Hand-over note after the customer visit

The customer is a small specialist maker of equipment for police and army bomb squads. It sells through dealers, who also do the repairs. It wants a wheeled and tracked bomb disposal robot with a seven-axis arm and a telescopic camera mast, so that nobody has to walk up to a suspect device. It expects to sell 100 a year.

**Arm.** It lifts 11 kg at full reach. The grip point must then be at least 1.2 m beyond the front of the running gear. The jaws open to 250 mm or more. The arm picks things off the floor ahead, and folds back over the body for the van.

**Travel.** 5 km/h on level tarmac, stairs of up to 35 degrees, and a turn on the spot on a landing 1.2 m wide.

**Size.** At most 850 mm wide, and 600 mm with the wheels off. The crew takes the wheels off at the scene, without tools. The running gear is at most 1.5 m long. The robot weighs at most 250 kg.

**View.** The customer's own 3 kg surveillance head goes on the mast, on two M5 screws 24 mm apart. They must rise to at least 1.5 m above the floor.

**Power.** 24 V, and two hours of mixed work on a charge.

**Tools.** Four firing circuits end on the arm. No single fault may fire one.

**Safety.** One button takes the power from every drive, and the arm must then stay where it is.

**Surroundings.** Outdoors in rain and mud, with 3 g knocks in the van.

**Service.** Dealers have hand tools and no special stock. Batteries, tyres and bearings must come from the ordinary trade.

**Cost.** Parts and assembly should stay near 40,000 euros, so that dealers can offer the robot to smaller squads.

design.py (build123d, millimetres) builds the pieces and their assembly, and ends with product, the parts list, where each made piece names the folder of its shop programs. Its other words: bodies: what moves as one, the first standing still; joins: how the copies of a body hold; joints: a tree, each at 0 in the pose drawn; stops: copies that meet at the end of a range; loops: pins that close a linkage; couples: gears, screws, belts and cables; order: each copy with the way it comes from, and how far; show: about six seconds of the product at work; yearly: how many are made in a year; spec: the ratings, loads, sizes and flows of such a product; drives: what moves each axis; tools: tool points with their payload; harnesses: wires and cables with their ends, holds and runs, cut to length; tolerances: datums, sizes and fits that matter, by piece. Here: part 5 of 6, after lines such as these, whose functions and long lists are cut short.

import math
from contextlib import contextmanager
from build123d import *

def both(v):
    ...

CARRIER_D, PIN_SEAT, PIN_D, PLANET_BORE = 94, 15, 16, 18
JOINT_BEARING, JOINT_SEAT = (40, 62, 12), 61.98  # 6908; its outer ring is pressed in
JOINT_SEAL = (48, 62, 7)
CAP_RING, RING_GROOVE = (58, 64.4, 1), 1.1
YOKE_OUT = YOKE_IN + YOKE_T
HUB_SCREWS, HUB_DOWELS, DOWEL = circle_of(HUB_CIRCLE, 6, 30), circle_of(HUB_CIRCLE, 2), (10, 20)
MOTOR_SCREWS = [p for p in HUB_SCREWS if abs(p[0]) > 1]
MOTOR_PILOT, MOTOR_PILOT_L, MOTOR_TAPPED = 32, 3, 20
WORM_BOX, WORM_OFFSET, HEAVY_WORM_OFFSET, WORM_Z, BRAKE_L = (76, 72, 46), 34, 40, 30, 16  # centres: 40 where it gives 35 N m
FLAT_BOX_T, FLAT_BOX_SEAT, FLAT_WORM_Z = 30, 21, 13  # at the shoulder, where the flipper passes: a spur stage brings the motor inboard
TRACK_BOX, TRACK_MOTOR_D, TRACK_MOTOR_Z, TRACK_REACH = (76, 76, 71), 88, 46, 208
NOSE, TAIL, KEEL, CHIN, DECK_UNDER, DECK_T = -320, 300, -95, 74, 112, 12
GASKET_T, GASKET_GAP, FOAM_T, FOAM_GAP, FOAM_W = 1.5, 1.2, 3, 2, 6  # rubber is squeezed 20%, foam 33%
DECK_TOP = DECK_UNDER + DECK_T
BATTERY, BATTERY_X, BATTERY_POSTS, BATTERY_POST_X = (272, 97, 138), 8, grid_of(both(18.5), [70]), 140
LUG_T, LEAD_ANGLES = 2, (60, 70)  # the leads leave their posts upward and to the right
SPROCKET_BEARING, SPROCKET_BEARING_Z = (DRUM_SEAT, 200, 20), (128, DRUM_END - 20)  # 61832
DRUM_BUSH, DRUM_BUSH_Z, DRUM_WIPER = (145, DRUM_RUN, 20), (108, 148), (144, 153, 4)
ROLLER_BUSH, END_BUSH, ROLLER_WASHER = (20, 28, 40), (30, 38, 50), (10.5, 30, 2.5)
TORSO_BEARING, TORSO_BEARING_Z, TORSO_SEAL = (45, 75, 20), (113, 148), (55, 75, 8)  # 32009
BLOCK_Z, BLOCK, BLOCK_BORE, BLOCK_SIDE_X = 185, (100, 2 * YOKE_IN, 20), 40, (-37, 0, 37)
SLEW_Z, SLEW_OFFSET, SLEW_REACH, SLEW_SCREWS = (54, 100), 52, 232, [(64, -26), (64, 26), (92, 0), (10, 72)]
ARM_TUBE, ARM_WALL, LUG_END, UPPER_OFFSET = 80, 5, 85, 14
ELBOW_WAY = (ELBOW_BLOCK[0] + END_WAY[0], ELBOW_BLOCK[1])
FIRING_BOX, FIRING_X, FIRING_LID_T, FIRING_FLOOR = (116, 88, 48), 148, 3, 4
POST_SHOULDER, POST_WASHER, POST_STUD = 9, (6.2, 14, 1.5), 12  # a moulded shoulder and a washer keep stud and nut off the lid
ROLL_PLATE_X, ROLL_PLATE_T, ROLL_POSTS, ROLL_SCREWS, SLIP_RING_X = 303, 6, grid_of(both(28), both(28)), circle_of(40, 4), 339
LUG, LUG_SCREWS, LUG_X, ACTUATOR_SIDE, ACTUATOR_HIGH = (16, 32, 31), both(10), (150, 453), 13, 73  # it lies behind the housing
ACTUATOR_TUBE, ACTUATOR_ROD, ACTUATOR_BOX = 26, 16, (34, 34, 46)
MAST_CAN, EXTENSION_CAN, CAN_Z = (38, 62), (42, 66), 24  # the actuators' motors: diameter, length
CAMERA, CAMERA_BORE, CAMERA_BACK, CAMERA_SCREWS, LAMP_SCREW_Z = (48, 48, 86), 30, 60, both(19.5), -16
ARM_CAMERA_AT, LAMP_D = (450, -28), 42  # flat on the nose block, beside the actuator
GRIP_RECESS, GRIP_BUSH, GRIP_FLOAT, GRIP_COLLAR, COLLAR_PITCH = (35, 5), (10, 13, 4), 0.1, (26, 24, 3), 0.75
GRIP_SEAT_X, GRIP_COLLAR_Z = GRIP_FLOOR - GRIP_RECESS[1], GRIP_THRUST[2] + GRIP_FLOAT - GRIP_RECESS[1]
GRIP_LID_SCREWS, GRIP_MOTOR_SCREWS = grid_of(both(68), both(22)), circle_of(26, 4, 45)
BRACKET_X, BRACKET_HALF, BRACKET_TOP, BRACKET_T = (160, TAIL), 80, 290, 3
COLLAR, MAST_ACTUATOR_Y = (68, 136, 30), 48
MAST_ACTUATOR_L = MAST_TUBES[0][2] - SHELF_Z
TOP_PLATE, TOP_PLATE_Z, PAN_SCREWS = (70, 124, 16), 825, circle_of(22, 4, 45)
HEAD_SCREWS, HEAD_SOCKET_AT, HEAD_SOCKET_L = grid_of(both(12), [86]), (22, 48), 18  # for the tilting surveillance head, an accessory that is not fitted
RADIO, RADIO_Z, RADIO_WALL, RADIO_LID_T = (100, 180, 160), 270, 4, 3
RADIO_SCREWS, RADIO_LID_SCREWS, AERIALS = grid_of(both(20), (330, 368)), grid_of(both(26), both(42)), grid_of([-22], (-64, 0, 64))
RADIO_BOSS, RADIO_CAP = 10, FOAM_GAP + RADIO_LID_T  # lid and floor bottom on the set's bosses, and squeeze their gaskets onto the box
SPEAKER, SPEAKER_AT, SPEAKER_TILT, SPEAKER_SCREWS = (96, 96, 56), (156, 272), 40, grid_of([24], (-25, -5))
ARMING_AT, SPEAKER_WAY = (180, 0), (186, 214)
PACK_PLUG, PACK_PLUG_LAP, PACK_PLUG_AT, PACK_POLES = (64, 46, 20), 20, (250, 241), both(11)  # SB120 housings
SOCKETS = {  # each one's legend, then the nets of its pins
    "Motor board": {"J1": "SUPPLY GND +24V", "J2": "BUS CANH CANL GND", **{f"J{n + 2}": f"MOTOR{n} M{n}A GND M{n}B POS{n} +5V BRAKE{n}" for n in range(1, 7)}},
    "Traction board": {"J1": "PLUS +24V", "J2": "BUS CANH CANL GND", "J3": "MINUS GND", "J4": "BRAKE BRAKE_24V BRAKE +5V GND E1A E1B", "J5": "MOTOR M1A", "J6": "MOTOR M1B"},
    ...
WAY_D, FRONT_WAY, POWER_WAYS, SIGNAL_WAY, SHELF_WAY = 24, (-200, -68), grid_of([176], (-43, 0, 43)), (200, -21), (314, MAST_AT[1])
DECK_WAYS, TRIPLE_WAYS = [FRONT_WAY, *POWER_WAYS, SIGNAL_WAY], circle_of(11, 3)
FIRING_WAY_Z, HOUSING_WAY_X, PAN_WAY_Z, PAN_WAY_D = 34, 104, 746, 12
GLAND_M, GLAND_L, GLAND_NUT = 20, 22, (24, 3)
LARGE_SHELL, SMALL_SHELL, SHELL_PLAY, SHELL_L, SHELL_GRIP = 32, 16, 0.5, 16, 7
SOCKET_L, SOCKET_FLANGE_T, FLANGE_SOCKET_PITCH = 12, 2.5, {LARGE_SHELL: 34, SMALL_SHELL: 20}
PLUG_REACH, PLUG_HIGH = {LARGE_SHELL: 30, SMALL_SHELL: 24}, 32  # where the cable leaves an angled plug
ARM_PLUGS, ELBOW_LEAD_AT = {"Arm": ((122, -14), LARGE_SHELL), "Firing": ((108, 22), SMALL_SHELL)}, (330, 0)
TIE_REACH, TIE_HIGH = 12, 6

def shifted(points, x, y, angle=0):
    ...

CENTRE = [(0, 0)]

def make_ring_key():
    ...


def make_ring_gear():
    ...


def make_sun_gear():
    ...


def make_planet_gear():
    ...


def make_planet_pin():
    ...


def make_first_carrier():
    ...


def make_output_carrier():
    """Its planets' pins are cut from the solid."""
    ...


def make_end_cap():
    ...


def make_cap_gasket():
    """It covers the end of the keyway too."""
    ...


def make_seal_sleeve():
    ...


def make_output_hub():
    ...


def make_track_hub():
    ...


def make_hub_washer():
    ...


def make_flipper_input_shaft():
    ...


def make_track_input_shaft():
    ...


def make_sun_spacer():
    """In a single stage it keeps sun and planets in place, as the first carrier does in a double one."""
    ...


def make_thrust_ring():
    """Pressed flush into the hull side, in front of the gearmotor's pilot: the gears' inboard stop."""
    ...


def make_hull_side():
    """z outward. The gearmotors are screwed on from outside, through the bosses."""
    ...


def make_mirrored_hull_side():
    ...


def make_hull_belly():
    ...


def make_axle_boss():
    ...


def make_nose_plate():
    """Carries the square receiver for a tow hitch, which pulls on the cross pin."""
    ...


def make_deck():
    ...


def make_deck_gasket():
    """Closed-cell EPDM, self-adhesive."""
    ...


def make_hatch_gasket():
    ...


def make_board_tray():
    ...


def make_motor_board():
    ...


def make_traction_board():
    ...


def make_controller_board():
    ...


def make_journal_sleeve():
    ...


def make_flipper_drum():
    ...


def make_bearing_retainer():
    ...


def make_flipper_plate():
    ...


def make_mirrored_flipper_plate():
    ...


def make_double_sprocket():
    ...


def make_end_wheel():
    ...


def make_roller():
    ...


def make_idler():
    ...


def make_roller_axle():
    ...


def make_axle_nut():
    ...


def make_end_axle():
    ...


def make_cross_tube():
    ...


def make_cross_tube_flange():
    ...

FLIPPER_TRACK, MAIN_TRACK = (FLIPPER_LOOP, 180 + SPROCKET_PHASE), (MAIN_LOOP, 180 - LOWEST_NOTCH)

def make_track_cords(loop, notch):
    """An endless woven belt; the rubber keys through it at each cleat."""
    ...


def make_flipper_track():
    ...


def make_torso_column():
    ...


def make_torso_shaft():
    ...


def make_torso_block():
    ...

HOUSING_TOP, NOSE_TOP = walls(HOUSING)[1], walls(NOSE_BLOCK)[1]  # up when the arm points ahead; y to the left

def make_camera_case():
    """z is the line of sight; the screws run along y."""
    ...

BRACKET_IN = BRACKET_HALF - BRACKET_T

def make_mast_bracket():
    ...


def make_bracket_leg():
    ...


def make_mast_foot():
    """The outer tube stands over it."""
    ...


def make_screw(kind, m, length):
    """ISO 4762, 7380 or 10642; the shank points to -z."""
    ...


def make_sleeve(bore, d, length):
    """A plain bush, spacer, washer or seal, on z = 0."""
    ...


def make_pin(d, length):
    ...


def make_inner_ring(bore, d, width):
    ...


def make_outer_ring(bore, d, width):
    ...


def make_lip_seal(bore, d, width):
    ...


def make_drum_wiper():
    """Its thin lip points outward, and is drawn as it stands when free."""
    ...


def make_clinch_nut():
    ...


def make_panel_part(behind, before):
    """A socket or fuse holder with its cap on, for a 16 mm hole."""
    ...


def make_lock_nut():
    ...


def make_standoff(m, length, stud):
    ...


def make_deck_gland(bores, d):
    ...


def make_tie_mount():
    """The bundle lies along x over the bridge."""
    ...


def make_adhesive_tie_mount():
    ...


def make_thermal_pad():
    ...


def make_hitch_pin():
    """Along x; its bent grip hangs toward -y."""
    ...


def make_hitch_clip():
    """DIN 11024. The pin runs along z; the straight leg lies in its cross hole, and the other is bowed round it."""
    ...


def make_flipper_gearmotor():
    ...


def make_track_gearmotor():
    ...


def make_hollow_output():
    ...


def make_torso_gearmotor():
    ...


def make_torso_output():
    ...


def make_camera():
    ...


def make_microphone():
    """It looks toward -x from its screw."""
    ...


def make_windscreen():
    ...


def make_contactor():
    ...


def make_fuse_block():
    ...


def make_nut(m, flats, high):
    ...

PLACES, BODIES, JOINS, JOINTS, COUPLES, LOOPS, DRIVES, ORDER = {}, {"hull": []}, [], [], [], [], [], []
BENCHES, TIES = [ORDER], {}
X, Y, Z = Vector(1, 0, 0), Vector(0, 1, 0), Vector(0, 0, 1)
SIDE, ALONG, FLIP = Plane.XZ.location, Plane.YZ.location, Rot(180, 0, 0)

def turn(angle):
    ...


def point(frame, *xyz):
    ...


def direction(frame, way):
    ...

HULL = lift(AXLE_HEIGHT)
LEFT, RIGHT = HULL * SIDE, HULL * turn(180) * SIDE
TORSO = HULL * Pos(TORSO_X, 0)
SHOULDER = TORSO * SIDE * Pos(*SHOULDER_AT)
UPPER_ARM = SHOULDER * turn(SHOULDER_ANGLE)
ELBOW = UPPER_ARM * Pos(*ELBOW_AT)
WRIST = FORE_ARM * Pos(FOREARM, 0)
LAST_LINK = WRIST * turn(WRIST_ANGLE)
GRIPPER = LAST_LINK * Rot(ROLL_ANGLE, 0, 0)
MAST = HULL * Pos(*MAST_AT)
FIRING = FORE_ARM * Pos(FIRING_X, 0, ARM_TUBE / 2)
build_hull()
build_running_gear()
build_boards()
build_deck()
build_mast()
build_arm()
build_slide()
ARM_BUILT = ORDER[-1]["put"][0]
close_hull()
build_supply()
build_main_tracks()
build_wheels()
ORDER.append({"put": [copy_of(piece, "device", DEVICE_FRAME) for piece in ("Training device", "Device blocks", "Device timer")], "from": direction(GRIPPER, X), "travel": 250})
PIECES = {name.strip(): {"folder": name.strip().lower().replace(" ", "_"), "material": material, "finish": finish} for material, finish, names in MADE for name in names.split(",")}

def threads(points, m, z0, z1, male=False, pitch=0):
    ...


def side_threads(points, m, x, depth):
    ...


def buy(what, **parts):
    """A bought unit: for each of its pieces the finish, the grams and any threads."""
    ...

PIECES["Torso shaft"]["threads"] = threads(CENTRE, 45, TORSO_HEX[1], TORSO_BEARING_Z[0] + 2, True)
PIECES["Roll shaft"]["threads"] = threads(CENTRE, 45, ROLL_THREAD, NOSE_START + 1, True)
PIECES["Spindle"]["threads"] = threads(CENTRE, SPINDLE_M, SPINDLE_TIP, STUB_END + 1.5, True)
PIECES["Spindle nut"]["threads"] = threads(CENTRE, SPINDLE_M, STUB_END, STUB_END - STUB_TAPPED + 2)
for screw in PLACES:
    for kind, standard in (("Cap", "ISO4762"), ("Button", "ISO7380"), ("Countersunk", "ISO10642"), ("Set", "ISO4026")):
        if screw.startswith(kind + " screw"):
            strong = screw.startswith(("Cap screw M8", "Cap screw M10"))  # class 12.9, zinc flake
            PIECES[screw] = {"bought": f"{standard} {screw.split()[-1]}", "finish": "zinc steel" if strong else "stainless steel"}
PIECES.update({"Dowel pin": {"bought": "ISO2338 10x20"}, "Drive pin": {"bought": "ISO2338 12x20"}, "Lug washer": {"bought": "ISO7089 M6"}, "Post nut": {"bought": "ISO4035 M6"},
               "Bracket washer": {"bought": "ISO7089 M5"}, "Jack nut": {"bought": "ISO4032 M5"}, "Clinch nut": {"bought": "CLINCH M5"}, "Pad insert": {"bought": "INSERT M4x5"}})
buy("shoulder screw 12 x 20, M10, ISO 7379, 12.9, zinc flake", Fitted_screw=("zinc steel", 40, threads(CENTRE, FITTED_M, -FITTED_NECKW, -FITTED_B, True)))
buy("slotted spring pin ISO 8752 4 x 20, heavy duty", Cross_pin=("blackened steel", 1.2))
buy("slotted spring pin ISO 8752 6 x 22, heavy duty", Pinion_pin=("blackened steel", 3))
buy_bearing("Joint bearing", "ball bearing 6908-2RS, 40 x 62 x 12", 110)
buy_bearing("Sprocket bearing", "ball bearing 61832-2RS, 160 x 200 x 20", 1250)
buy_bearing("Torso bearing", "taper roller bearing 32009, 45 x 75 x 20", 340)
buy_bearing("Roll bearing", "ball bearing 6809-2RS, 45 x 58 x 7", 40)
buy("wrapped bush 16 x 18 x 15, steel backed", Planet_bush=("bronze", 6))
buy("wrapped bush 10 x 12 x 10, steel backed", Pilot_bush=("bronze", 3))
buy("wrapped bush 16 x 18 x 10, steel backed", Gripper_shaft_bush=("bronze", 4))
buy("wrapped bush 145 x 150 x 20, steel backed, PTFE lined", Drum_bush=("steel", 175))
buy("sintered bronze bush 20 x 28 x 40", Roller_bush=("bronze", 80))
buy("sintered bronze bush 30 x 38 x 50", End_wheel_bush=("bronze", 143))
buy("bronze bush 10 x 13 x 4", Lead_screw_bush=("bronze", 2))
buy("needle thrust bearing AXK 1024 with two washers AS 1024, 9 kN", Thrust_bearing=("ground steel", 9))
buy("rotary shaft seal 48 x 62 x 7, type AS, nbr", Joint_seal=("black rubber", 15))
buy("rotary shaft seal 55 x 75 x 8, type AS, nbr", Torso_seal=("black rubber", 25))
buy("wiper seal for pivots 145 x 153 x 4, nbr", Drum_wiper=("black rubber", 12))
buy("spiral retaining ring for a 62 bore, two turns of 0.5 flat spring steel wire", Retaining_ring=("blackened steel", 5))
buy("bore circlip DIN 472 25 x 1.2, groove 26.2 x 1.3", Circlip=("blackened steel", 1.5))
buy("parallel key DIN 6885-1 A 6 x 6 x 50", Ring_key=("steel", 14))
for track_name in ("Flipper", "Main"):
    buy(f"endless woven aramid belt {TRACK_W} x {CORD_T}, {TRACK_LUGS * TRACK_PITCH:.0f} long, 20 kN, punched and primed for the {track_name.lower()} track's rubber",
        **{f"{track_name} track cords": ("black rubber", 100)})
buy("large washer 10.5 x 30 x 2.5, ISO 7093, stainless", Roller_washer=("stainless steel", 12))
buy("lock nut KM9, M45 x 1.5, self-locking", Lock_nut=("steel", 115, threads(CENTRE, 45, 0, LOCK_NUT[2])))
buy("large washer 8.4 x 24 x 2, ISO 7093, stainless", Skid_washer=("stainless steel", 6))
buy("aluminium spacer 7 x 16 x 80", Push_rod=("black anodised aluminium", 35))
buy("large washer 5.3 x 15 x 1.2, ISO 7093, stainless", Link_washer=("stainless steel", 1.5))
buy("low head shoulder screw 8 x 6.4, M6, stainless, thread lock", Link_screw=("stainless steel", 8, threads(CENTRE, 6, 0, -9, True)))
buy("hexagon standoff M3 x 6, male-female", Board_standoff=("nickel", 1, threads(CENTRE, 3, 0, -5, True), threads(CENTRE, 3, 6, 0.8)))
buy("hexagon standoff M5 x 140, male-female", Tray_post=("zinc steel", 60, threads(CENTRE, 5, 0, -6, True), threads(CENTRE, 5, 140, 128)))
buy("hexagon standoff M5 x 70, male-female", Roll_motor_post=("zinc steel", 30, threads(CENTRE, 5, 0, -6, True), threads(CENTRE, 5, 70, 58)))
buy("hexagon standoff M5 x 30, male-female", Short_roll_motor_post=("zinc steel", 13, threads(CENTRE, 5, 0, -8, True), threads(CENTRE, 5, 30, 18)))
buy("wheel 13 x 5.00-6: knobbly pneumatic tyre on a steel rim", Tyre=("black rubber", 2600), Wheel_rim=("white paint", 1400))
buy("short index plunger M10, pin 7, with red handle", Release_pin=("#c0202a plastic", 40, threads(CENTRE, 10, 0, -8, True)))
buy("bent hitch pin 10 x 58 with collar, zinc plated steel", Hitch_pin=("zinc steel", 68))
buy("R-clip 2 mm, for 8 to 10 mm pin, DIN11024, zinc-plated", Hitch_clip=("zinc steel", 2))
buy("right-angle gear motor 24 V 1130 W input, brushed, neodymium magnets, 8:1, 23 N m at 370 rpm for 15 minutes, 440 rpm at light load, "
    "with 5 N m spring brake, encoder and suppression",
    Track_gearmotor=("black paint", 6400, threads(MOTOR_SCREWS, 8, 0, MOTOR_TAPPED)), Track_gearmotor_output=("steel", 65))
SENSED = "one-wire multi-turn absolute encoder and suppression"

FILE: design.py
# Of a worm gearmotor's torque, 80% is left after two planetary stages on plain bushes
for axis_name, rating, *case in (("Flipper", "260 W brushed, 70:1, 35 N m at 40 rpm", 2700, threads(MOTOR_SCREWS, 8, 0, MOTOR_TAPPED)),
                                 ("Shoulder", "220 W brushed, 100:1, 35 N m at 32 rpm, hand release and hexagon for cranking", 2430),
                                 ("Elbow", "160 W brushed, 75:1, 20 N m at 40 rpm", 1850), ("Wrist", "130 W brushed, 50:1, 11.5 N m at 60 rpm", 1850)):
    buy(f"worm gear motor 24 V {rating}, with neodymium magnets, 4 W spring brake, {SENSED}",
        **{f"{axis_name} gearmotor": ("#a9b4b8 paint", *case), f"{axis_name} gearmotor output": ("steel", 65)})
buy(f"self-locking worm gear motor with planetary first stage, 24 V 120 W brushed, 1200:1, 200 N m at 2 rpm, hollow output, with {SENSED}",
    Torso_gearmotor=("grey paint", 3000, threads(SLEW_SCREWS, 8, DECK_UNDER, DECK_UNDER - 18)), Torso_gearmotor_output=("steel", 500))
buy(f"planetary gear motor 52 mm, 24 V 30 W brushed, 400:1, 22 N m at 8 rpm, with 4 W spring brake, {SENSED}",
    Roll_gearmotor=("black paint", 1300, threads(ROLL_SCREWS, 5, 0, -10)), Roll_gearmotor_shaft=("steel", 35))
buy(f"planetary gear motor 32 mm, 24 V 100 W brushed, ironless, 62:1, 5 N m at 127 rpm, with {SENSED}",
    Gripper_gearmotor=("black paint", 430, threads(GRIP_MOTOR_SCREWS, 3, 0, -6)), Gripper_gearmotor_shaft=("steel", 7))
buy(f"planetary gear motor 28 mm, 24 V 6 W brushed, 720:1, 3 N m at 5 rpm, with {SENSED}",
    Pan_gearmotor=("black paint", 220, threads(PAN_SCREWS, 3, 0, -6)), Pan_gearmotor_shaft=("steel", 12))
buy("sealed circular panel socket M16 x 1, IP67, female, 12 contacts of 3 A, with sealing cap", Head_socket=("nickel", 20, threads(CENTRE, SMALL_SHELL, 0, -9, True)))
EXTENSION_L = LUG_X[1] - LUG_X[0] - LUG[0]
buy("self-locking electric linear actuator 24 V 65 W, 800 N, 20 mm/s, stroke 150, with one-wire absolute encoder and end switches",
    Extension_actuator=("aluminium", 750, threads(CENTRE, 6, 0, 16)), Extension_actuator_rod=("stainless steel", 150, threads(CENTRE, 6, EXTENSION_L, EXTENSION_L - 16)))
buy("self-locking electric linear actuator 24 V 20 W, 300 N, 13 mm/s, stroke 305, with one-wire absolute encoder and end switches",
    Mast_actuator=("aluminium", 820, threads(CENTRE, 6, 0, 16)), Mast_actuator_rod=("stainless steel", 190, threads(CENTRE, 6, MAST_ACTUATOR_L, MAST_ACTUATOR_L - 16)))
buy("through-bore slip ring 20 x 52, six rings of 5 A", Slip_ring_stator=("black plastic", 90), Slip_ring_rotor=("black plastic", 30))
buy("lead screw Tr12 x 2, right hand, self-locking, with machined ends, flanged bronze nut and thrust collar M10 x 0.75",
    Lead_screw=("steel", 55, threads(CENTRE, 10, GRIP_COLLAR_Z, GRIP_COLLAR_Z + GRIP_COLLAR[2], True, COLLAR_PITCH)), Lead_screw_nut=("bronze", 38),
    Lead_screw_collar=("steel", 10, threads(CENTRE, 10, 0, GRIP_COLLAR[2], pitch=COLLAR_PITCH)))
buy("sealed colour camera 12 V 2 W, 30 mm barrel, M8 socket", Camera=("black plastic", 110))
buy("LED lamp 12 V 6 W in a sealed aluminium case", Lamp=("aluminium", 160))
buy("weatherproof microphone on an angle foot", Microphone=("aluminium", 40))
buy("foam windscreen 52 mm", Windscreen=("#b5622f foam", 3))
buy("weatherproof speaker 8 ohm 5 W", Speaker=("black plastic", 420, threads(SPEAKER_SCREWS, 5, 0, 12)))
buy("radio set 12 V 15 W: control receiver, video and audio transmitters",
    Radio_set=("aluminium", 1500, threads(RADIO_LID_SCREWS, 5, -FOAM_GAP, 12 - FOAM_GAP), threads(RADIO_LID_SCREWS, 5, RADIO[2] + FOAM_GAP, RADIO[2] + FOAM_GAP - 12),
               threads(AERIALS, 16, RADIO[2], RADIO[2] + RADIO_CAP + 10, True),
               side_threads(shifted(RADIO_SCREWS, 0, -RADIO_Z), 4, RADIO_WALL - RADIO[0] / 2, 12)))
buy("whip aerial 580 mm", Whip_aerial=("stainless steel", 70, threads(CENTRE, 16, 0, 11)))
buy("rod aerial 170 mm", Short_aerial=("black plastic", 40, threads(CENTRE, 16, 0, 11)))
buy("toggle latch with keeper", Cover_latch=("#c9b574 paint", 45), Latch_keeper=("#c9b574 paint", 8))
buy("sealed lead-acid battery 12 V 35 Ah, front terminals", Battery=("black plastic", 11500, side_threads(BATTERY_POSTS, 6, BATTERY_POST_X, -12)))
buy("polyester strapping 16 x 0.8, tensioned and sealed", Battery_strap=("black plastic", 16))
buy("bolt-down fuse, ANL size, 32 V 125 A", Main_fuse=("black plastic", 25))
buy("sealed contactor IP67 with shrouded clamps, 24 V 150 A, coil 4 W with diode and a 2 A fuse in its feed", Main_contactor=("black plastic", 400))
buy("sealed fuse box IP67, 32 V, with gasketed lid, sealed wire entries and return bar: branch fuses of 50, 50, 25, 25 and 7.5 A", Fuse_block=("black plastic", 340))
buy("emergency stop button 22 mm, one break contact, 6 A", Emergency_stop_button=("red plastic", 60, threads(CENTRE, 22, 0, -16, True)))
buy("key switch 22 mm, one make contact, 6 A", Key_switch=("black plastic", 60, threads(CENTRE, 22, 0, -16, True)))
buy("panel nut M22 x 1", Switch_nut=("nickel", 8, threads(CENTRE, 22, 0, 5)))
buy("charging socket M16 x 1, two female contacts of 7 A, with sealing cap", Charging_socket=("black plastic", 20, threads(CENTRE, 16, 0, -9, True)))
buy("sealed panel fuse holder M16 x 1, with a 6.3 A fuse", Charging_fuse=("black plastic", 15, threads(CENTRE, 16, 0, -9, True)))
buy("sealed key switch M16 x 1, one make contact, 4 A; its key comes out only when it is off", Arming_key_switch=("nickel", 30, threads(CENTRE, 16, 0, -9, True)))
buy("snap-on rubber insulating boot for a 14 mm battery post", Terminal_boot=("black rubber", 5))
buy("panel nut M16 x 1", Socket_nut=("nickel", 3, threads(CENTRE, 16, 0, 4)))
buy("screw-in membrane vent M4", Hull_vent=("stainless steel", 3, threads(CENTRE, 4, 0, -4, True)))
buy("sealed binding post M6 with insulating shoulder, red", Red_binding_post=("#8c1c28 plastic", 9, threads(CENTRE, 6, -FIRING_LID_T, -POST_STUD, True)))
buy("sealed binding post M6 with insulating shoulder, black", Black_binding_post=("black plastic", 9, threads(CENTRE, 6, -FIRING_LID_T, -POST_STUD, True)))
buy("insulating washer 6.2 x 14 x 1.5, glass epoxy", Post_washer=("black plastic", 0.4))
buy("self-adhesive cable tie mount 19 x 19, black nylon", Adhesive_tie_mount=("black plastic", 1))
buy("self-adhesive thermal gap pad 76 x 16 x 7.5, silicone of 30 Shore 00, 5 W/m K, insulating", Thermal_pad=("grey plastic", 22))
buy("screw-on cable tie mount, black nylon", Tie_mount=("black plastic", 1))
buy("rubber cable gland insert for a 24 hole, one way of 5", Narrow_deck_gland=("black rubber", 7))
buy("rubber cable gland insert for a 24 hole, one way of 11", Deck_gland=("black rubber", 7))
buy("rubber cable gland insert for a 24 hole, three ways of 6", Triple_deck_gland=("black rubber", 7))
buy("rubber cable gland insert for a 24 hole, one way of 10", Wide_deck_gland=("black rubber", 7))
buy("rubber grommet for a 12 hole in a 2 wall", Mast_grommet=("black rubber", 1))
buy("rubber grommet for a 12 hole in a 3 wall", Bracket_grommet=("black rubber", 1))
buy("rubber grommet for a 24 hole in 6 plate", Shelf_grommet=("black rubber", 3))
buy("split rubber cable gland insert 40 x 16", Torso_gland=("black rubber", 22))
for gland_name, bore in (("Firing box gland", 13), ("Narrow firing box gland", 10)):
    buy(f"split cable gland M20 x 1.5, nickel plated, IP67, way of {bore}", **{gland_name: ("nickel", 35, threads(CENTRE, GLAND_M, 0, -9, True))})
buy("lock nut M20 x 1.5 for a cable gland", Gland_nut=("nickel", 5, threads(CENTRE, GLAND_M, 0, GLAND_NUT[1])))
buy("split rubber cable gland insert for a 24 hole, one way of 13", Elbow_gland=("black rubber", 7))
buy("rubber grommet for a 12 hole in a 5 wall", Arm_grommet=("black rubber", 1))
for pair_name, shell, contacts, grams in (("Arm", LARGE_SHELL, "4 contacts of 13 A and 30 of 5 A", 55), ("Firing", SMALL_SHELL, "12 contacts of 3 A, key A", 18),
                                          ("Slide", SMALL_SHELL, "12 contacts of 5 A, key B", 18)):
    buy(f"sealed circular panel socket M{shell}, IP67, male, {contacts}", **{f"{pair_name} socket": ("nickel", grams, threads(CENTRE, shell, 0, SHELL_L, True))})
    buy(f"sealed angled circular plug M{shell} with coupling nut, IP67, female, {contacts}",
        **{f"{pair_name} plug": ("black anodised aluminium", grams + 10, threads(CENTRE, shell, SHELL_L - SHELL_GRIP, SHELL_L))})
buy("pair of two-pole battery connectors SB120, 120 A, with sprung detent contacts for 25 mm2", Battery_socket=("grey plastic", 85), Battery_plug=("grey plastic", 85))
buy("inert training device", Training_device=("#2a2226 plastic", 100), Device_blocks=("#a8a4ac plastic", 800), Device_timer=("white plastic", 100))
PIECES["Retaining ring"]["flexible"] = PIECES["Circlip"]["flexible"] = PIECES["Hitch clip"]["flexible"] = PIECES["Battery strap"]["flexible"] = True
PIECES["Training device"]["prop"] = PIECES["Device blocks"]["prop"] = PIECES["Device timer"]["prop"] = True
for name, material in (("Tyre", "rubber NR"), ("Windscreen", "foam"), ("Thermal pad", "silicone"), ("Hitch clip", "spring steel"), ("Circlip", "spring steel"),
                       ("Joint seal", "rubber NBR"), ("Drum wiper", "rubber NBR"), ("Torso seal", "rubber NBR"),
                       *((name, "rubber EPDM") for name in PIECES if name.endswith(("grommet", "gland", "boot")) and "rubber" in PIECES[name]["finish"])):
    PIECES[name]["material"] = material


# ================================================================ Wiring
# +24 V, 125 A: two batteries with the main fuse between them > pack plug > contactor > fuse block. Key switch and stop button lie in
#   series with the contactor's coil, so either takes the power from all drives: the spring brakes then fall in, and the torso's worm
#   and the lead screws hold. Only the pan, which bears no weight, has no brake.
#   50 A each to the Traction boards: track motor (J5, J6), its brake and encoder (J4).
#   25 A to Motor board-1: shoulder, elbow, wrist, extension, roll and gripper with their encoders and brakes (J3 to J8), by the Torso harness.
#     It ends in two plugs on the upper arm; the Arm harness goes on from there, and the Slide harness from a plug on the extension housing.
#   25 A to Motor board-2: front flippers, rear flippers, torso (J3 to J5); both mast stages and pan (J6 to J8), by the Mast harness.
#     J3 to J8 have slow fuses of 12, 12, 8, 5, 5 and 5 A, each under the rating of its wires.
#   7.5 A to the Controller board: +12 V 2 A for radio and cameras, +12 V 2 A for lamps and speaker, and firing by the arming key.
#     Both rails, a video pair and a tilt signal end in the capped socket on the mast's top plate, for the surveillance head.
#     A second processor holds the firing relays off for two minutes after the key is turned, and then until the console's code arrives.
#     A shot is the 0.6 J of a capacitor; no more than 24 mA can follow it.
# The charging socket reaches the batteries through its own 6.3 A fuse, with the key off.
# Each board makes its own +5 V 1 A for encoders and +3.3 V for logic, and senses the current of each motor. A CAN bus links all five.
# The absolute encoders keep each axis within its range from the moment it is switched on.
# Once the wires are laid, the grommets of deck, torso and mast are potted with silicone; the firing box's glands have split inserts and open again.
# Each motor, camera and lamp has a jacketed cable of its own; the elbow's and wrist's heavy wires lie beside theirs, to flex.
# Sleeves end in adhesive heat-shrink boots. Neither potting nor boots are drawn
HULL_OPEN = "Controller board-1"
MOTOR_COLOURS = "red black blue white orange yellow".split()
CORES = {"AWG16": (1.35, 2), "AWG18": (0.85, 1.7), "AWG20": (0.53, 1.35), "AWG22": (0.34, 1.15), "AWG24": (0.22, 1), "AWG26": (0.14, 0.87)}  # mm2, and across the PTFE
JACKET = 0.2  # FEP


def place_of(copy):
    piece, number = copy.rsplit("-", 1)
    return PLACES[piece][int(number) - 1]


def terminal(on, by, at, out, row=None, **words):
    """An end on a bought unit, in that unit's coordinates."""
    frame = place_of(on)
    return {"on": on, "by": by, "at": point(frame, *at), "out": direction(frame, out), **({"row": direction(frame, row)} if row else {}), **words}


def tags(on, at, row):
    """Solder tags, wired before the unit is shut in."""
    return terminal(on, "solder", at, -Z, row, pitch=2, after=on)


def socket(board, ref):
    """Its housing goes on after threading. Once the deck is on it is reached through hatch or tail opening, which are shut last."""
    heavy = board.startswith("Motor") and ref not in ("J1", "J2")  # Mini-Fit Plus HCS contacts
    return {"board": board, "ref": ref, "keyed": "numbered sleeve and length", "fitted_in_place": True, **({"amps": 13} if heavy else {})}


def stud(board, ref, out):
    """Its lug is bolted on in the open hull; the supply's leads are drawn up through their glands as the deck comes down."""
    return {"board": board, "ref": ref, "by": "ring M5", "out": direction(HULL, out), "row": [0, 0, 1], "after": HULL_OPEN}


def ties(bundle, *names, **words):
    return {name: breakout(place_of(TIES[name]), (0, TIE_REACH * TIES[name].startswith("Tie"), TIE_HIGH + bundle / 2), X, tie=TIES[name], **words) for name in names}


def breakout(frame, at, along, **words):
    return {"at": point(frame, *at), "along": direction(frame, along), **words}


def way(frame, *points):
    return [point(frame, *p) for p in points]


def braid(*via):
    return {"via": list(via), "cover": "braid"}


def sleeve(*via):
    return {"via": list(via), "cover": "sleeve"}


def wires(board, ref, start, ends, sizes, amps, first=1):
    """One wire from each pin of a board's socket, first and on."""
    nets = SOCKETS[board][ref].split()[first:]
    return [[net, f"{start}.{k}", *wire] for k, (net, *wire) in enumerate(zip(nets, ends, sizes, amps), first)]


def motor_wires(ref, start, motor, gauge, amps, brake):
    """Motor, encoder and any brake. The M12 power plugs of the large motors take no finer wire than AWG22."""
    fine = 22 if gauge < 20 else 26
    sizes = [f"AWG{gauge if colour in ('red', 'blue') else fine} PTFE {colour}" for colour in MOTOR_COLOURS]
    return wires("Motor board", ref, start, [f"{motor}.{k}" for k in range(1, 6 + brake)], sizes, [amps, 0.25, amps, 0.01, 0.05, 0.2])


def fine_wires(ref, start, end, first, colours, amps, to=1):
    """From the controller: two that carry amps, and any more for signals."""
    sizes = [f"AWG26 PTFE {colour}" for colour in colours.split()]
    return wires("Controller board", ref, start, [f"{end}.{to + k}" for k in range(len(sizes))], sizes, [amps, amps, 0.01, 0.01], first)


def screened_pair(ref, start, end, first=3, to=3, pin=0):
    """For video or sound. Its screen is crimped in with the return. pin: where it starts, if not at the board."""
    nets = SOCKETS["Controller board"][ref].split()[first:]
    return {"kind": "2x0.09 screened PTFE robot cable, a twisted pair of 75 ohm", "d": 2, "from": start, "to": end,
            "cores": [[net, str((pin or first) + k), str(to + k), colour, 0.01] for k, (net, colour) in enumerate(zip(nets, ("white", "blue")))]}


def worm_plug(copy, hand=1, t=WORM_BOX[2]):
    return terminal(copy, "M12 power 6", (WORM_BOX[0] / 2 + 5, -hand * 18, t / 2 + 1), X, keyed="length")


def pair_ends(name, by, panel_copy, shell, **ratings):
    """Pin for pin: the plug of the harness near the boards, and the panel socket of the harness beyond it. Their crimp contacts go in after threading."""
    plug, panel_socket = f"{name} plug-1", f"{name} socket-1"
    return ({f"{name} joint": terminal(plug, by, (0, PLUG_REACH[shell], PLUG_HIGH), Y, drawn=plug, fitted_in_place=True, **ratings) | {"on": panel_socket}},
            {f"{name} joint": terminal(panel_socket, by, (0, 0, -SOCKET_L), -Z, drawn=panel_socket, fitted_in_place=True, **ratings) | {"on": panel_copy}})


def parted(wire_list, end):
    """The wires before and behind a plug pair, pin for pin."""
    pins = [f"{end}.{k}" for k in range(1, len(wire_list) + 1)]
    return ([[net, start, pin, *size] for pin, (net, start, _, *size) in zip(pins, wire_list)],
            [[net, pin, stop, *size] for pin, (net, _, stop, *size) in zip(pins, wire_list)])


def harness(name, ends, runs, wire_list, holds=None, **words):
    return {"name": name, "ends": ends, "holds": holds or {}, "runs": runs, "wires": wire_list, **words}


def cabled(name, ends, runs, wire_list, holds=None, cables=(), single=(), **words):
    """A harness whose wires share a jacket where they run between the same two ends. single: the nets that stay apart, to flex."""
    loose, jackets = [], {}
    for wire in wire_list:
        if wire[0] in single or wire[3].split()[0] not in CORES:
            loose.append(wire)
        else:
            jackets.setdefault(tuple(pin.split(".")[0] for pin in wire[1:3]), []).append(wire)
    return harness(name, ends, runs, loose, holds, cables=[*cables, *(cable_of(cores, *pair) for pair, cores in jackets.items())], **words)


def cable_of(wire_list, start, stop):
    sections, across = zip(*(CORES[size.split()[0]] for _, _, _, size, _ in wire_list))
    laid_up = max(1.2 * math.hypot(*across), sum(sorted(across)[-2:]))
    cores = [[net, a.split(".")[1], b.split(".")[1], size.split()[-1] + f" {mm2} mm2" * (mm2 > min(sections)), amps] for (net, a, b, size, amps), mm2 in zip(wire_list, sections)]
    return {"kind": f"{len(cores)}x{min(sections)} PTFE robot cable", "d": round(laid_up + 2 * JACKET, 1), "from": start, "to": stop, "cores": cores}


def through_deck(at):
    return way(HULL, (*at, DECK_TOP + 2), (*at, DECK_UNDER))


def supply_harnesses():
    def heavy(name, net, colour, a, b, *run, after="@mast bracket"):
        return harness(name, {"a": a, "b": b}, [["a", *run, "b"]], [[net, "a.1", "b.1", f"25 mm2 silicone {colour}", 110]], after=after)

    def pole(copy, other, side):
        return terminal(copy, "SB175 1", (PACK_PLUG[0] - PACK_PLUG_LAP / 2, PACK_POLES[side], PACK_PLUG[2] / 2), X, drawn=copy, amps=120, keyed="both poles lie in one polarised housing") | {"on": other}

    def clamp(on, at, out, row=None, **words):
        return terminal(on, "ferrule", at, out, row, after="Fuse block-1", **words)

    def branch(name, board, at, gauge, amps, *run):
        ends = {"fuse": clamp("Fuse block-1", (-32, *at), -X, Y, pitch=6), "board": socket(board, "J1")}
        sizes = [f"AWG{gauge} PTFE {colour}" for colour in ("black", "red")]
        return harness(name, ends, [["fuse", *run, "board"]], wires(board[:-2], "J1", "board", ["fuse.1", "fuse.2"], sizes, [amps, amps]), after="Fuse block-1")

    def traction(name, n, at, *run):
        board, gland = f"Traction board-{n}", POWER_WAYS[2 * n - 2]
        ends = {"fuse": clamp("Fuse block-1", (-32, *at), -X, Y, pitch=7), "plus": stud(board, "J1", X), "minus": stud(board, "J3", 2 * X + Y)}
        return harness(name, ends, [["fuse", *run, "gland"], ["gland", 76, "plus"], ["gland", 78, "minus"]],
                       [["GND", "minus.1", "fuse.1", "6 mm2 silicone black", 47], ["+24V", "plus.1", "fuse.2", "6 mm2 silicone red", 47]],
                       {"gland": breakout(HULL, (*gland, DECK_TOP - 4), Z, by=f"Deck gland-{n}")}, after="Fuse block-1")

    plus, minus = (terminal(f"Battery-{k + 1}", "ring M6", (BATTERY_POST_X, *BATTERY_POSTS[k]), Y.rotate(Axis.X, LEAD_ANGLES[k]), X) for k in (1, 0))
    switches = {"feed": clamp("Main contactor-1", (-18, -12, 56), Z, X, pitch=5), "return": clamp("Fuse block-1", (-26, 12, 70), Z),
                **{name: terminal(copy, "ferrule", (0, 0, -40), -Z, Y, pitch=8, after=copy) for name, copy in (("key", "Key switch-1"), ("stop", "Emergency stop button-1"))}}
    charging = {"feed": clamp("Main contactor-1", (-4, -16, 56), Z), "return": clamp("Fuse block-1", (-27, -8, 70), Z),
                **{name: terminal(f"Charging {name}-1", "solder", (0, 0, z), -Z, X, pitch=6, after="Socket nut-2") for name, z in (("socket", -14), ("fuse", -26))}}
    middle = shifted(TRIPLE_WAYS, *POWER_WAYS[1])
    return [
        heavy("Battery plus", "BAT", "red", plus, pole("Battery plug-1", "Battery socket-1", 0), 76, after="Battery plug-1"),
        heavy("Battery minus", "GND", "black", minus, pole("Battery plug-1", "Battery socket-1", 1), 185, *way(HULL, (160, -24, 234), (166, 50, 230)), after="Battery plug-1"),
        heavy("Supply plus", "BAT", "red", pole("Battery socket-1", "Bracket leg-1", 0), clamp("Main contactor-1", (20, 0, 56), Z), 150, *way(HULL, (336, 70, 240), (300, 52, 226))),
        heavy("Supply minus", "GND", "black", pole("Battery socket-1", "Bracket leg-1", 1), clamp("Fuse block-1", (26, 0, 70), Z), 160, *way(HULL, (342, 56, 218), (306, 16, 224))),
        heavy("Contactor link", "+24V", "red", clamp("Main contactor-1", (-31, 10, 46), -X), clamp("Fuse block-1", (-32, -6, 62), -X), 120, *way(HULL, (176, 36, 180))),
        traction("Left traction supply", 1, (-10, 46), 95),
        traction("Right traction supply", 2, (10, 30), 65),
        branch("Arm supply", "Motor board-1", (-10, 30), 12, 22, 310, *through_deck(middle[2]), *way(HULL, (150, -26, 100), (60, -26, 108), (-12, -22, 110))),
        branch("Chassis supply", "Motor board-2", (10, 46), 12, 22, 265, *way(HULL, (182, 14, 160)), *through_deck(middle[1]), *way(HULL, (150, 24, 100), (60, 52, 110))),
        branch("Controller supply", "Controller board-1", (-10, 16), 18, 3, 100, *through_deck(middle[0])),
        harness("Charging", charging, [["feed", 60, "fuse"], ["fuse", 55, "socket"], ["socket", 75, "return"]],
                [["BAT", "feed.1", "fuse.1", "AWG18 PTFE red", 5], ["CHARGE", "fuse.2", "socket.1", "AWG18 PTFE red", 5], ["GND", "socket.2", "return.1", "AWG18 PTFE black", 5]],
                after="@mast bracket"),
        harness("Stop circuit", switches,
                [["feed", 125, "bracket top"], ["return", 105, "bracket top"], ["bracket top", 105, *way(HULL, (204, -26, 250), (196, -34, 226)), "key"],
                 ["bracket top", 110, *way(HULL, (204, 26, 250), (196, 34, 226)), "stop"]],
                [["FEED", "feed.1", "key.1", "AWG20 PTFE red", 0.2], ["KEYED", "key.2", "stop.1", "AWG20 PTFE orange", 0.2],
                 ["COIL", "stop.2", "feed.2", "AWG20 PTFE yellow", 0.2], ["GND", "feed.3", "return.1", "AWG20 PTFE black", 0.2]],
                ties(3, "bracket top", after="Key switch-1"), after="@mast bracket"),
    ]


def chassis_harnesses():
    def axis_lead(name, ref, motor, rating, *run, after=HULL_OPEN):
        return cabled(name, {"board": socket("Motor board-2", ref), "motor": motor}, [["board", *run, "motor"]], motor_wires(ref, "board", "motor", *rating), after=after)

    def track(name, n, hold, out, power_runs, brake_run, last_run):
        board = f"Traction board-{n}"
        ends = {"a": stud(board, "J5", out), "b": stud(board, "J6", out), "brake": socket(board, "J4"),
                "motor": terminal(f"Track gearmotor-{n}", "lead", (TRACK_REACH - 42, 28, TRACK_MOTOR_Z - 34), Y)}
        sizes = [f"AWG24 PTFE {colour}" for colour in ("brown", "grey", "orange", "black", "white", "yellow")]
        return harness(name, ends, [*([end, length, hold] for end, length in zip("ab", power_runs)), ["brake", brake_run, hold], [hold, *last_run, "motor"]],
                       [["M1A", "a.1", "motor.1", "6 mm2 silicone red", 47], ["M1B", "b.1", "motor.2", "6 mm2 silicone blue", 47]]
                       + wires("Traction board", "J4", "brake", [f"motor.{k}" for k in range(3, 9)], sizes, [0.5, 0.5, 0.05, 0.05, 0.01, 0.01]), ties(10, hold), after=HULL_OPEN)

    nodes = ["Controller board-1", "Traction board-1", "Traction board-2", "Motor board-2", "Motor board-1"]
    return [
        track("Left track motor", 1, "left wall 3", -X - 2 * Y, (105, 76), 50, [110]),
        track("Right track motor", 2, "right wall 3", -2 * X - Y, (80, 93), 65, [130, *way(HULL, (20, 80, 76))]),
        axis_lead("Front flipper motor", "J3", worm_plug("Flipper gearmotor-1"), (16, 11, True), 175, *way(HULL, (-8, -60, 98), (-14, -80, 66), (-46, -82, 30))),
        axis_lead("Rear flipper motor", "J4", worm_plug("Flipper gearmotor-2"), (16, 11, True), 220, *way(HULL, (16, 10, 100), (18, 64, 92), (34, 82, 60), (50, 82, 28))),
        axis_lead("Torso motor", "J5", terminal("Torso gearmotor-1", "lead", (SLEW_REACH, SLEW_OFFSET, 94), X), (18, 5, False), 70, after="@deck"),
        harness("Bus", {f"node {k}": socket(board, "J2") for k, board in enumerate(nodes)},
                [{"via": [f"node {k}", length, f"node {k + 1}"], "cover": "twisted"} for k, length in enumerate((50, 115, 175, 145))],
                [wire for k in range(4) for wire in wires("Motor board", "J2", f"node {k}", [f"node {k + 1}.{pin}" for pin in (1, 2, 3)],
                                                          [f"AWG26 PTFE {colour}" for colour in ("yellow", "green", "black")], [0.05] * 3)], after=HULL_OPEN),
    ]


def camera_plug(copy, **words):
    return terminal(copy, "M8 4", (0, 0, -CAMERA_BACK - 2), -Z, keyed="length", **words)


def lamp_lead(copy):
    return terminal(copy, "lead", (LAMP_D / 2 + 1, 0, -24), -Z)


def coil(frame, r, turns, start, stop):
    """Points of a lead that is coiled round the frame's z."""
    return [point(frame * turn(90 * k), r, 0, start + (stop - start) * k / (4 * turns)) for k in range(round(4 * turns) + 1)]


def arm_harnesses():
    """Torso: from the boards to the upper arm. Arm: from there to the housing. Slide: within it. Gripper motor: beyond the slip ring."""
    axes = [("shoulder", 16, 9.2, True), ("elbow", 16, 6.7, True), ("wrist", 18, 5.4, True), ("extension", 22, 2.7, False), ("roll", 22, 1.3, True), ("gripper", 20, 4.2, False)]
    top, axis = LAST_LINK * HOUSING_TOP.location, LAST_LINK * ALONG
    posts = {f"{colour}{k}": terminal(f"{colour.capitalize()} binding post-{k}", "solder", (0, 0, -POST_STUD), -Z, after="Post nut-1") for colour in ("red", "black") for k in range(1, 5)}
    arm_plug, arm_socket = pair_ends("Arm", "M23 34", "Upper arm tube-1", LARGE_SHELL, amps=13)
    firing_plug, firing_socket = pair_ends("Firing", "M17 12", "Upper arm tube-1", SMALL_SHELL, amps=3, keyed="key A")
    slide_plug, slide_socket = pair_ends("Slide", "M17 12", "Extension housing-1", SMALL_SHELL, amps=5, keyed="key B")
    torso_ends = {
        **{f"{name} plug": socket("Motor board-1", f"J{k}") for k, (name, *_) in enumerate(axes, 3)},
        **{name: socket("Controller board-1", ref) for name, ref in (("deck plug", "J3"), ("camera plug", "J4"), ("firing plug", "J6"))},
        "shoulder": worm_plug("Shoulder gearmotor-1", -1, FLAT_BOX_T), "drive": camera_plug("Camera-1"),
        "mic": terminal("Microphone-1", "M8 3", (-8, 0, 30), X, keyed="length"), **arm_plug, **firing_plug,
    }
    arm_ends = {
        **arm_socket, **firing_socket, "elbow": worm_plug("Elbow gearmotor-1") | {"fitted_in_place": True}, "wrist": worm_plug("Wrist gearmotor-1"),
        "extension": terminal("Extension actuator-1", "lead", (34, 0, CAN_Z - EXTENSION_CAN[0] / 2), -Z), "camera": camera_plug("Camera-2", exit=direction(top, Z)),
        "lamp": lamp_lead("Lamp-1"), "firing tails": breakout(FIRING, (0, 18, 18), X + Y, by="strip", body="forearm"), **posts, **slide_plug,
    }
    slide_ends = {**slide_socket, "roll": tags("Roll gearmotor-1", (0, 0, -150), X), "gripper": tags("Slip ring stator-1", (0, -22, 0), X)}
    torso_holds = {
        **ties(14, "left wall 1"), **ties(10, "left wall 2"), **ties(13.5, "shoulder yoke"), **ties(5, "deck"),
        "controller": breakout(HULL, (206, -66, 100), X), "front way": breakout(HULL, (*FRONT_WAY, DECK_TOP - 4), Z, by="Narrow deck gland-1"),
        "torso gland": breakout(TORSO, (0, 0, BLOCK_Z + 12), Z, by="Torso gland-1"), "torso top": breakout(TORSO, (46, 0, 243), X),
    }
    arm_holds = {
        "in tube": breakout(UPPER_ARM, (190, UPPER_OFFSET, -12), X), "tube end": breakout(UPPER_ARM, (290, UPPER_OFFSET, -8), X),
        "elbow gland": breakout(ELBOW, (*ELBOW_WAY, YOKE_OUT - 4), Z, by="Elbow gland-1"),
        **ties(10, "wrist yoke", "housing 1"), **ties(5.5, "forearm"), **ties(5, "housing 2", "arm camera"),
        **{name: breakout(FIRING, (x, 0, FIRING_WAY_Z), X, by=gland)
           for name, gland, x in zip(("box in", "box out"), ("Firing box gland-1", "Narrow firing box gland-1"), both(FIRING_BOX[0] / 2 - 2))},
    }
    torso_runs = [
        *([f"{name} plug", length, "left wall 1"] for (name, *_), length in zip(axes, (130, 145, 165, 80, 85, 120))),
        *([plug, length, "controller"] for plug, length in (("deck plug", 100), ("camera plug", 110), ("firing plug", 85))),
        braid("controller", 238, *way(HULL, (80, -72, 104)), "left wall 2", 148, "left wall 1"),
        braid("left wall 1", 55, "front way"), ["front way", 65, "mic"], sleeve("front way", 115, "deck", 75, "drive"),
        braid("left wall 1", 455, *way(TORSO, (36, -70, 66), (6, -70, 0), (0, -36, -30), (0, 0, 6), (0, 0, 60)), "torso gland", 75, "torso top"),
        ["torso top", 155, *way(TORSO, (76, 44, 250), (52, 84, 272)), "shoulder"],
        braid("torso top", 160, *way(TORSO, (90, -38, 236), (56, -74, 222)), "shoulder yoke"),
        braid("shoulder yoke", 235, *way(SHOULDER, (24, -48, 86), (-8, -6, 88), (22, 30, 88)), "Arm joint"),  # inboard of the flipper
        braid("shoulder yoke", 260, *way(SHOULDER, (16, -56, 84), (-30, -8, 86), (0, 46, 86)), "Firing joint"),
    ]
    arm_runs = [
        braid("Arm joint", 95, "in tube"), braid("Firing joint", 110, "in tube"), braid("in tube", 101, "tube end"),
        sleeve("tube end", 235, *way(UPPER_ARM, *((ELBOW_LEAD_AT[0], UPPER_OFFSET, -z) for z in (34, 42)), (346, -4, -70), (376, -22, -94), (412, -4, -94)), "elbow"),
        braid("tube end", 185, *way(UPPER_ARM, (384, UPPER_OFFSET, -8), (410, UPPER_OFFSET, 12)), "elbow gland"),
        braid("elbow gland", 275, *way(UPPER_ARM, (446, 40, 112), (462, 100, 118), (438, 150, 100)), "box in"),
        ["box in", 114, "box out"], ["box in", 64, "firing tails"], *(["firing tails", length, post] for post, length in zip(posts, (70, 60, 60, 50, 60, 50, 60, 50))),
        braid("box out", 93, "wrist yoke", 295, *way(WRIST, (0, -10, 92), (40, -70, 54), (58, -76, -4)), "housing 1"),
        sleeve("wrist yoke", 190, *way(WRIST, (-120, -24, 82), (-154, -50, 44)), "forearm", 160, *way(WRIST, (-156, -36, -66)), "wrist"),
        ["housing 1", 58, "extension"],
        braid("housing 1", 135, *way(top, (142, -44, 14), (124, -82, 8)), "Slide joint"),
        braid("housing 1", 165, *way(top, (150, -32, 38), (182, -32, 50)), "housing 2"),
        braid("housing 2", 410, *coil(top * Pos(258, -30, 31) * Rot(0, -3, 0) * ALONG * turn(-90), 18, 2.5, 0, 92), "arm camera"),
        sleeve("arm camera", 70, *way(top, (398, -28, 66)), "camera"), ["arm camera", 95, *way(top, (384, -52, 52)), "lamp"],
    ]
    slide_runs = [
        braid("Slide joint", 240, *coil(axis * turn(20), 26, 0.75, 106, 122), "slide"),
        ["slide", 90, *way(axis, (20, -24, 132), (6, -8, 132)), "roll"], ["slide", 200, *way(axis, (0, -31, ROLL_PLATE_X)), "gripper"],
    ]
    motors = {name: motor_wires(f"J{k}", f"{name} plug", name, *rating) for k, (name, *rating) in enumerate(axes, 3)}
    to_slide, in_slide = parted(motors["roll"] + motors["gripper"], "Slide joint")
    to_arm, in_arm = parted([*motors["elbow"], *motors["wrist"], *motors["extension"], *to_slide, *fine_wires("J4", "camera plug", "camera", 1, "red black", 0.2),
                             *fine_wires("J4", "camera plug", "lamp", 5, "brown grey", 0.5)], "Arm joint")
    video_pin = len(to_arm) + 1

    def firing_pair(k, start, pins, end):
        """Its screen is earthed at the board only."""
        cores = zip((f"F{k}P", f"F{k}N", "GND"), pins, (k, k + 4, k + 8), ("red", "black", "grey"), (1, 1, 0.01))
        return {"kind": "3x0.25 screened PTFE robot cable, a twisted pair and its drain wire", "d": 2.9, "from": start, "to": end,
                "cores": [[net, str(a), str(b), colour, amps] for net, a, b, colour, amps in cores]}

    torso_cables = [*(firing_pair(k, "firing plug", (k, k + 5, 5 if k < 3 else 10), "Firing joint") for k in range(1, 5)), screened_pair("J3", "deck plug", "drive"),
                    screened_pair("J3", "deck plug", "mic", 5, 1), screened_pair("J4", "camera plug", "Arm joint", to=video_pin)]
    firing = [firing_pair(k, "Firing joint", (k, k + 4, k + 8), "firing tails") for k in range(1, 5)]
    tails = [[net, f"firing tails.{pin}", f"{colour}{k}.1", f"0.25 mm2 PTFE {colour}", amps] for k, pair in enumerate(firing, 1) for net, _, pin, colour, amps in pair["cores"][:2]]
    torso_wires = motors["shoulder"] + to_arm + fine_wires("J3", "deck plug", "drive", 1, "red black", 0.2)
    leads = motor_wires("J8", "rotor", "grip", 22, *axes[-1][2:])
    hand = {"rotor": terminal("Slip ring rotor-1", "lead", (14, 0, 30), Z), "grip": tags("Gripper gearmotor-1", (10, 0, -90), Y)}
    heavy = [wire[0] for name in ("elbow", "wrist") for wire in motors[name][:3:2]]  # these motors' own two wires
    return [cabled("Torso", torso_ends, torso_runs, torso_wires, torso_holds, torso_cables, heavy, after=ARM_BUILT),
            cabled("Arm", arm_ends, arm_runs, in_arm + tails, arm_holds, [*firing, screened_pair("J4", "Arm joint", "camera", pin=video_pin)], heavy, after=ARM_BUILT),
            cabled("Slide", slide_ends, slide_runs, in_slide, ties(7.5, "slide", after=TIES["slide"]), after=ARM_BUILT),
            harness("Gripper motor", hand, [["rotor", 130, *coil(GRIPPER * ALONG, 11, 1.5, 383, 392), "grip"]], leads, after="Slip ring rotor-1")]

def mast_harness():
    ends = {
        **{f"{name} plug": socket("Motor board-2", ref) for name, ref in (("lower", "J6"), ("upper", "J7"), ("pan", "J8"))},
        **{f"{name} plug": socket("Controller board-1", ref) for name, ref in (("head", "J5"), ("radio", "J7"), ("speaker", "J8"), ("key", "J9"))},
        "lower": terminal("Mast actuator-1", "lead", (56, 0, 43), Z), "upper": terminal("Mast actuator-2", "lead", (-12, 12, ACTUATOR_BOX[2]), Z),
        "pan": tags("Pan gearmotor-1", (0, 0, -66), Y),
        "head": terminal("Head socket-1", "M17 12", (0, 0, -HEAD_SOCKET_L), -Z, drawn="Head socket-1", fitted_in_place=True, amps=3) | {"on": "Mast top plate-1"},
        "radio": terminal("Radio set-1", "M12 8", (*AERIALS[1], -RADIO_LID_T - 6), -Z, exit=[-1, 0, 0], fitted_in_place=True),
        "speaker": terminal("Speaker-1", "screw", (8, -48, 25), -Z, X, pitch=5), "key": terminal("Arming key switch-1", "solder", (0, 0, -20), -Z, Y, pitch=5),
    }
    holds = {
        "drives": breakout(HULL, (124, 6, 106), X), "tail": breakout(HULL, (240, -6, 102), X), "signal way": breakout(HULL, (*SIGNAL_WAY, DECK_TOP - 4), Z, by="Wide deck gland-1"),
        **ties(10, "bracket leg"), **ties(8.5, "mast low", "mast middle", "mast high"), **ties(7, "top plate"),
        **{name: breakout(MAST, (0, MAST_ACTUATOR_Y + ACTUATOR_TUBE / 2 + 4, z), Z, tie="Mast actuator-2") for name, z in (("actuator", 600), ("actuator low", 480))},
    }
    runs = [
        ["lower plug", 80, "drives"], ["upper plug", 65, "drives"], ["pan plug", 65, "drives"], ["drives", 105, *way(HULL, (176, -12, 90)), "signal way"],
        *([f"{name} plug", length, "tail"] for name, length in (("head", 56), ("radio", 75), ("speaker", 90), ("key", 60))), ["tail", 54, "signal way"],
        ["signal way", 170, *way(HULL, (196, -36, 190)), *way(LEFT, (*SPEAKER_WAY, BRACKET_IN - 4), (*SPEAKER_WAY, BRACKET_HALF + 4)), "speaker"],
        ["signal way", 155, *way(HULL, (182, -4, 222)), "key"],
        braid("signal way", 215, *way(HULL, (202, -12, 198), (206, 30, 210), (214, 60, 240)), "bracket leg", 260, *way(HULL, (302, 30, 248), (312, -22, 262), (*SHELF_WAY, BRACKET_TOP)), "mast low", 131, "mast middle", 126, "mast high"),
        sleeve("bracket leg", 155, "radio"), ["mast low", 105, *way(MAST, (48, -20, 396)), "lower"], ["actuator", 121, "actuator low", 105, "upper"],
        braid("mast high", 450, *way(MAST, (52, 20, 725), (40, 70, 795), (0, 84, 725)), "actuator", 680, *way(MAST, (0, 90, 465), (36, 90, 410), (64, 60, 475), (52, 44, 745)), "top plate"),
        ["top plate", 195, *way(MAST, (48, 28, 854), (54, 10, 826), (50, 0, 764), (22, 0, PAN_WAY_Z)), "pan"],
        braid("top plate", 180, *way(MAST, (56, 34, 856), (66, 50, 830), (52, 62, 790), (28, 52, 792)), "head"),
    ]
    loom = [*(wire for name, ref, amps in (("lower", "J6", 0.9), ("upper", "J7", 0.9), ("pan", "J8", 0.3)) for wire in motor_wires(ref, f"{name} plug", name, 22, amps, False)),
            *fine_wires("J5", "head plug", "head", 1, "red black", 0.2), *fine_wires("J5", "head plug", "head", 5, "brown grey", 0.5, 5),
            *fine_wires("J5", "head plug", "head", 7, "red black white", 0.8, 7), *fine_wires("J8", "speaker plug", "speaker", 1, "white black", 0.4),
            *fine_wires("J7", "radio plug", "radio", 1, "red black", 1.3), *fine_wires("J7", "radio plug", "radio", 5, "green yellow white blue", 0.01, 5),
            *wires("Controller board", "J9", "key plug", ["key.1", "key.2"], ["AWG22 PTFE red", "AWG22 PTFE orange"], [2, 2])]
    return [cabled("Mast", ends, runs, loom, holds, [screened_pair("J5", "head plug", "head"), screened_pair("J7", "radio plug", "radio")], after=ARM_BUILT)]


HARNESSES = supply_harnesses() + chassis_harnesses() + arm_harnesses() + mast_harness()


def copies(name, piece):
    return [place * piece for place in PLACES[name]]


if __name__ == "__main__":
    assembly = Compound(children=[
        *copies("Hull belly", make_hull_belly()),  # Hull belly
        *copies("Hull side", make_hull_side()),  # Hull side
        *copies("Axle boss", make_axle_boss()),  # Axle boss
        *copies("Mirrored hull side", make_mirrored_hull_side()),  # Mirrored hull side
        *copies("Journal sleeve", make_journal_sleeve()),  # Journal sleeve
        *copies("Nose plate", make_nose_plate()),  # Nose plate
        *copies("Hitch pin", make_hitch_pin()),  # Hitch pin
        *copies("Hitch clip", make_hitch_clip()),  # Hitch clip
        *copies("Button screw M5x12", make_screw("Button", 5, 12)),  # Button screw M5x12
        *copies("Track gearmotor", make_track_gearmotor()),  # Track gearmotor
        *copies("Track gearmotor output", make_hollow_output()),  # Track gearmotor output
        *copies("Countersunk screw M8x25", make_screw("Countersunk", 8, 25)),  # Countersunk screw M8x25
        *copies("Flipper gearmotor", make_flipper_gearmotor()),  # Flipper gearmotor
        *copies("Flipper gearmotor output", make_hollow_output()),  # Flipper gearmotor output
        *copies("Thrust ring", make_thrust_ring()),  # Thrust ring
        *copies("Ring gear", make_ring_gear()),  # Ring gear
        *copies("Ring key", make_ring_key()),  # Ring key
        *copies("Flipper input shaft", make_flipper_input_shaft()),  # Flipper input shaft
        *copies("Sun gear", make_sun_gear()),  # Sun gear
        *copies("First carrier", make_first_carrier()),  # First carrier
        *copies("Planet gear", make_planet_gear()),  # Planet gear
        *copies("Planet bush", make_sleeve(PIN_D, PLANET_BORE, 15)),  # Planet bush
        *copies("Planet pin", make_planet_pin()),  # Planet pin
        *copies("Output carrier", make_output_carrier()),  # Output carrier
        *copies("Pilot bush", make_sleeve(10, 12, 10)),  # Pilot bush
        *copies("End cap", make_end_cap()),  # End cap
        *copies("Cap gasket", make_cap_gasket()),  # Cap gasket
        *copies("Joint bearing outer ring", make_outer_ring(*JOINT_BEARING)),  # Joint bearing outer ring
        *copies("Joint bearing inner ring", make_inner_ring(*JOINT_BEARING)),  # Joint bearing inner ring
        *copies("Retaining ring", make_sleeve(*CAP_RING)),  # Retaining ring
        *copies("Joint seal", make_lip_seal(*JOINT_SEAL)),  # Joint seal
        *copies("Cap screw M4x12", make_screw("Cap", 4, 12)),  # Cap screw M4x12
        *copies("Seal sleeve", make_seal_sleeve()),  # Seal sleeve
        *copies("Track input shaft", make_track_input_shaft()),  # Track input shaft
        *copies("Sun spacer", make_sun_spacer()),  # Sun spacer
        *copies("Mirrored flipper plate", make_mirrored_flipper_plate()),  # Mirrored flipper plate
        *copies("Flipper drum", make_flipper_drum()),  # Flipper drum
        *copies("Drum bush", make_sleeve(*DRUM_BUSH)),  # Drum bush
        *copies("Drum wiper", make_drum_wiper()),  # Drum wiper
        *copies("Countersunk screw M6x20", make_screw("Countersunk", 6, 20)),  # Countersunk screw M6x20
        *copies("Sprocket bearing outer ring", make_outer_ring(*SPROCKET_BEARING)),  # Sprocket bearing outer ring
        *copies("Sprocket bearing inner ring", make_inner_ring(*SPROCKET_BEARING)),  # Sprocket bearing inner ring
        *copies("Double sprocket", make_double_sprocket()),  # Double sprocket
        *copies("Bearing retainer", make_bearing_retainer()),  # Bearing retainer
        *copies("End wheel", make_end_wheel()),  # End wheel
        *copies("End wheel bush", make_sleeve(*END_BUSH)),  # End wheel bush
        *copies("End axle", make_end_axle()),  # End axle
        *copies("Hub washer", make_hub_washer()),  # Hub washer
        *copies("Button screw M10x20", make_screw("Button", 10, 20)),  # Button screw M10x20
        *copies("Axle nut", make_axle_nut()),  # Axle nut
        *copies("Roller", make_roller()),  # Roller
        *copies("Roller bush", make_sleeve(*ROLLER_BUSH)),  # Roller bush
        *copies("Roller axle", make_roller_axle()),  # Roller axle
        *copies("Roller washer", make_sleeve(*ROLLER_WASHER)),  # Roller washer
        *copies("Button screw M10x60", make_screw("Button", 10, 60)),  # Button screw M10x60
        *copies("Idler", make_idler()),  # Idler
        *copies("Flipper track cords", make_track_cords(*FLIPPER_TRACK)),  # Flipper track cords
        *copies("Flipper track", make_flipper_track()),  # Flipper track
        *copies("Set screw M5x35", make_screw("Set", 5, 35)),  # Set screw M5x35
        *copies("Jack nut", make_nut(5, 8, 4.7)),  # Jack nut
        *copies("Flipper plate", make_flipper_plate()),  # Flipper plate
        *copies("Output hub", make_output_hub()),  # Output hub
        *copies("Dowel pin", make_pin(*DOWEL)),  # Dowel pin
        *copies("Cap screw M8x20", make_screw("Cap", 8, 20)),  # Cap screw M8x20
        *copies("Track hub", make_track_hub()),  # Track hub
        *copies("Cross tube", make_cross_tube()),  # Cross tube
        *copies("Cross tube flange", make_cross_tube_flange()),  # Cross tube flange
        *copies("Cap screw M6x20", make_screw("Cap", 6, 20)),  # Cap screw M6x20
        *copies("Tie mount", make_tie_mount()),  # Tie mount
        *copies("Button screw M4x6", make_screw("Button", 4, 6)),  # Button screw M4x6
        *copies("Tray post", make_standoff(5, 140, 6)),  # Tray post
        *copies("Board tray", make_board_tray()),  # Board tray
        *copies("Button screw M4x12", make_screw("Button", 4, 12)),  # Button screw M4x12
        *copies("Board standoff", make_standoff(3, 6, 5)),  # Board standoff
        *copies("Motor board", make_motor_board()),  # Motor board
        *copies("Cap screw M3x5", make_screw("Cap", 3, 5)),  # Cap screw M3x5
        *copies("Thermal pad", make_thermal_pad()),  # Thermal pad
        *copies("Traction board", make_traction_board()),  # Traction board
        *copies("Controller board", make_controller_board()),  # Controller board
        *copies("Deck", make_deck()),  # Deck
        *copies("Deck gasket", make_deck_gasket()),  # Deck gasket
        *copies("Hatch gasket", make_hatch_gasket()),  # Hatch gasket
        *copies("Torso column", make_torso_column()),  # Torso column
        *copies("Torso bearing outer ring", make_outer_ring(*TORSO_BEARING)),  # Torso bearing outer ring
        *copies("Torso bearing inner ring", make_inner_ring(*TORSO_BEARING)),  # Torso bearing inner ring
        *copies("Torso seal", make_lip_seal(*TORSO_SEAL)),  # Torso seal
        *copies("Torso shaft", make_torso_shaft()),  # Torso shaft
        *copies("Lock nut", make_lock_nut()),  # Lock nut
        *copies("Cap screw M6x25", make_screw("Cap", 6, 25)),  # Cap screw M6x25
        *copies("Torso gearmotor", make_torso_gearmotor()),  # Torso gearmotor
        *copies("Torso gearmotor output", make_torso_output()),  # Torso gearmotor output
        *copies("Narrow deck gland", make_deck_gland(CENTRE, 5)),  # Narrow deck gland
        *copies("Deck gland", make_deck_gland(CENTRE, 11)),  # Deck gland
        *copies("Triple deck gland", make_deck_gland(TRIPLE_WAYS, 6)),  # Triple deck gland
        *copies("Wide deck gland", make_deck_gland(CENTRE, 10)),  # Wide deck gland
        *copies("Countersunk screw M5x25", make_screw("Countersunk", 5, 25)),  # Countersunk screw M5x25
        *copies("Camera case", make_camera_case()),  # Camera case
        *copies("Camera", make_camera()),  # Camera
        *copies("Set screw M5x8", make_screw("Set", 5, 8)),  # Set screw M5x8
        *copies("Cap screw M4x55", make_screw("Cap", 4, 55)),  # Cap screw M4x55
        *copies("Microphone", make_microphone()),  # Microphone
        *copies("Button screw M4x10", make_screw("Button", 4, 10)),  # Button screw M4x10
        *copies("Windscreen", make_windscreen()),  # Windscreen
        *copies("Main contactor", make_contactor()),  # Main contactor
        *copies("Fuse block", make_fuse_block()),  # Fuse block
        *copies("Torso block", make_torso_block()),  # Torso block
        *copies("Torso gland", make_sleeve(15, BLOCK_BORE + 1, 16)),  # Torso gland
        *copies("Mast foot", make_mast_foot()),  # Mast foot
        *copies("Cap screw M6x16", make_screw("Cap", 6, 16)),  # Cap screw M6x16
        *copies("Mast bracket", make_mast_bracket()),  # Mast bracket
        *copies("Clinch nut", make_clinch_nut()),  # Clinch nut
        *copies("Adhesive tie mount", make_adhesive_tie_mount()),  # Adhesive tie mount
        *copies("Bracket leg", make_bracket_leg()),  # Bracket leg
        *copies("Button screw M5x10", make_screw("Button", 5, 10)),  # Button screw M5x10
        *copies("Charging socket", make_panel_part(14, 14)),  # Charging socket
        *copies("Socket nut", make_nut(16, 19, 4)),  # Socket nut
        *copies("Charging fuse", make_panel_part(26, 10)),  # Charging fuse
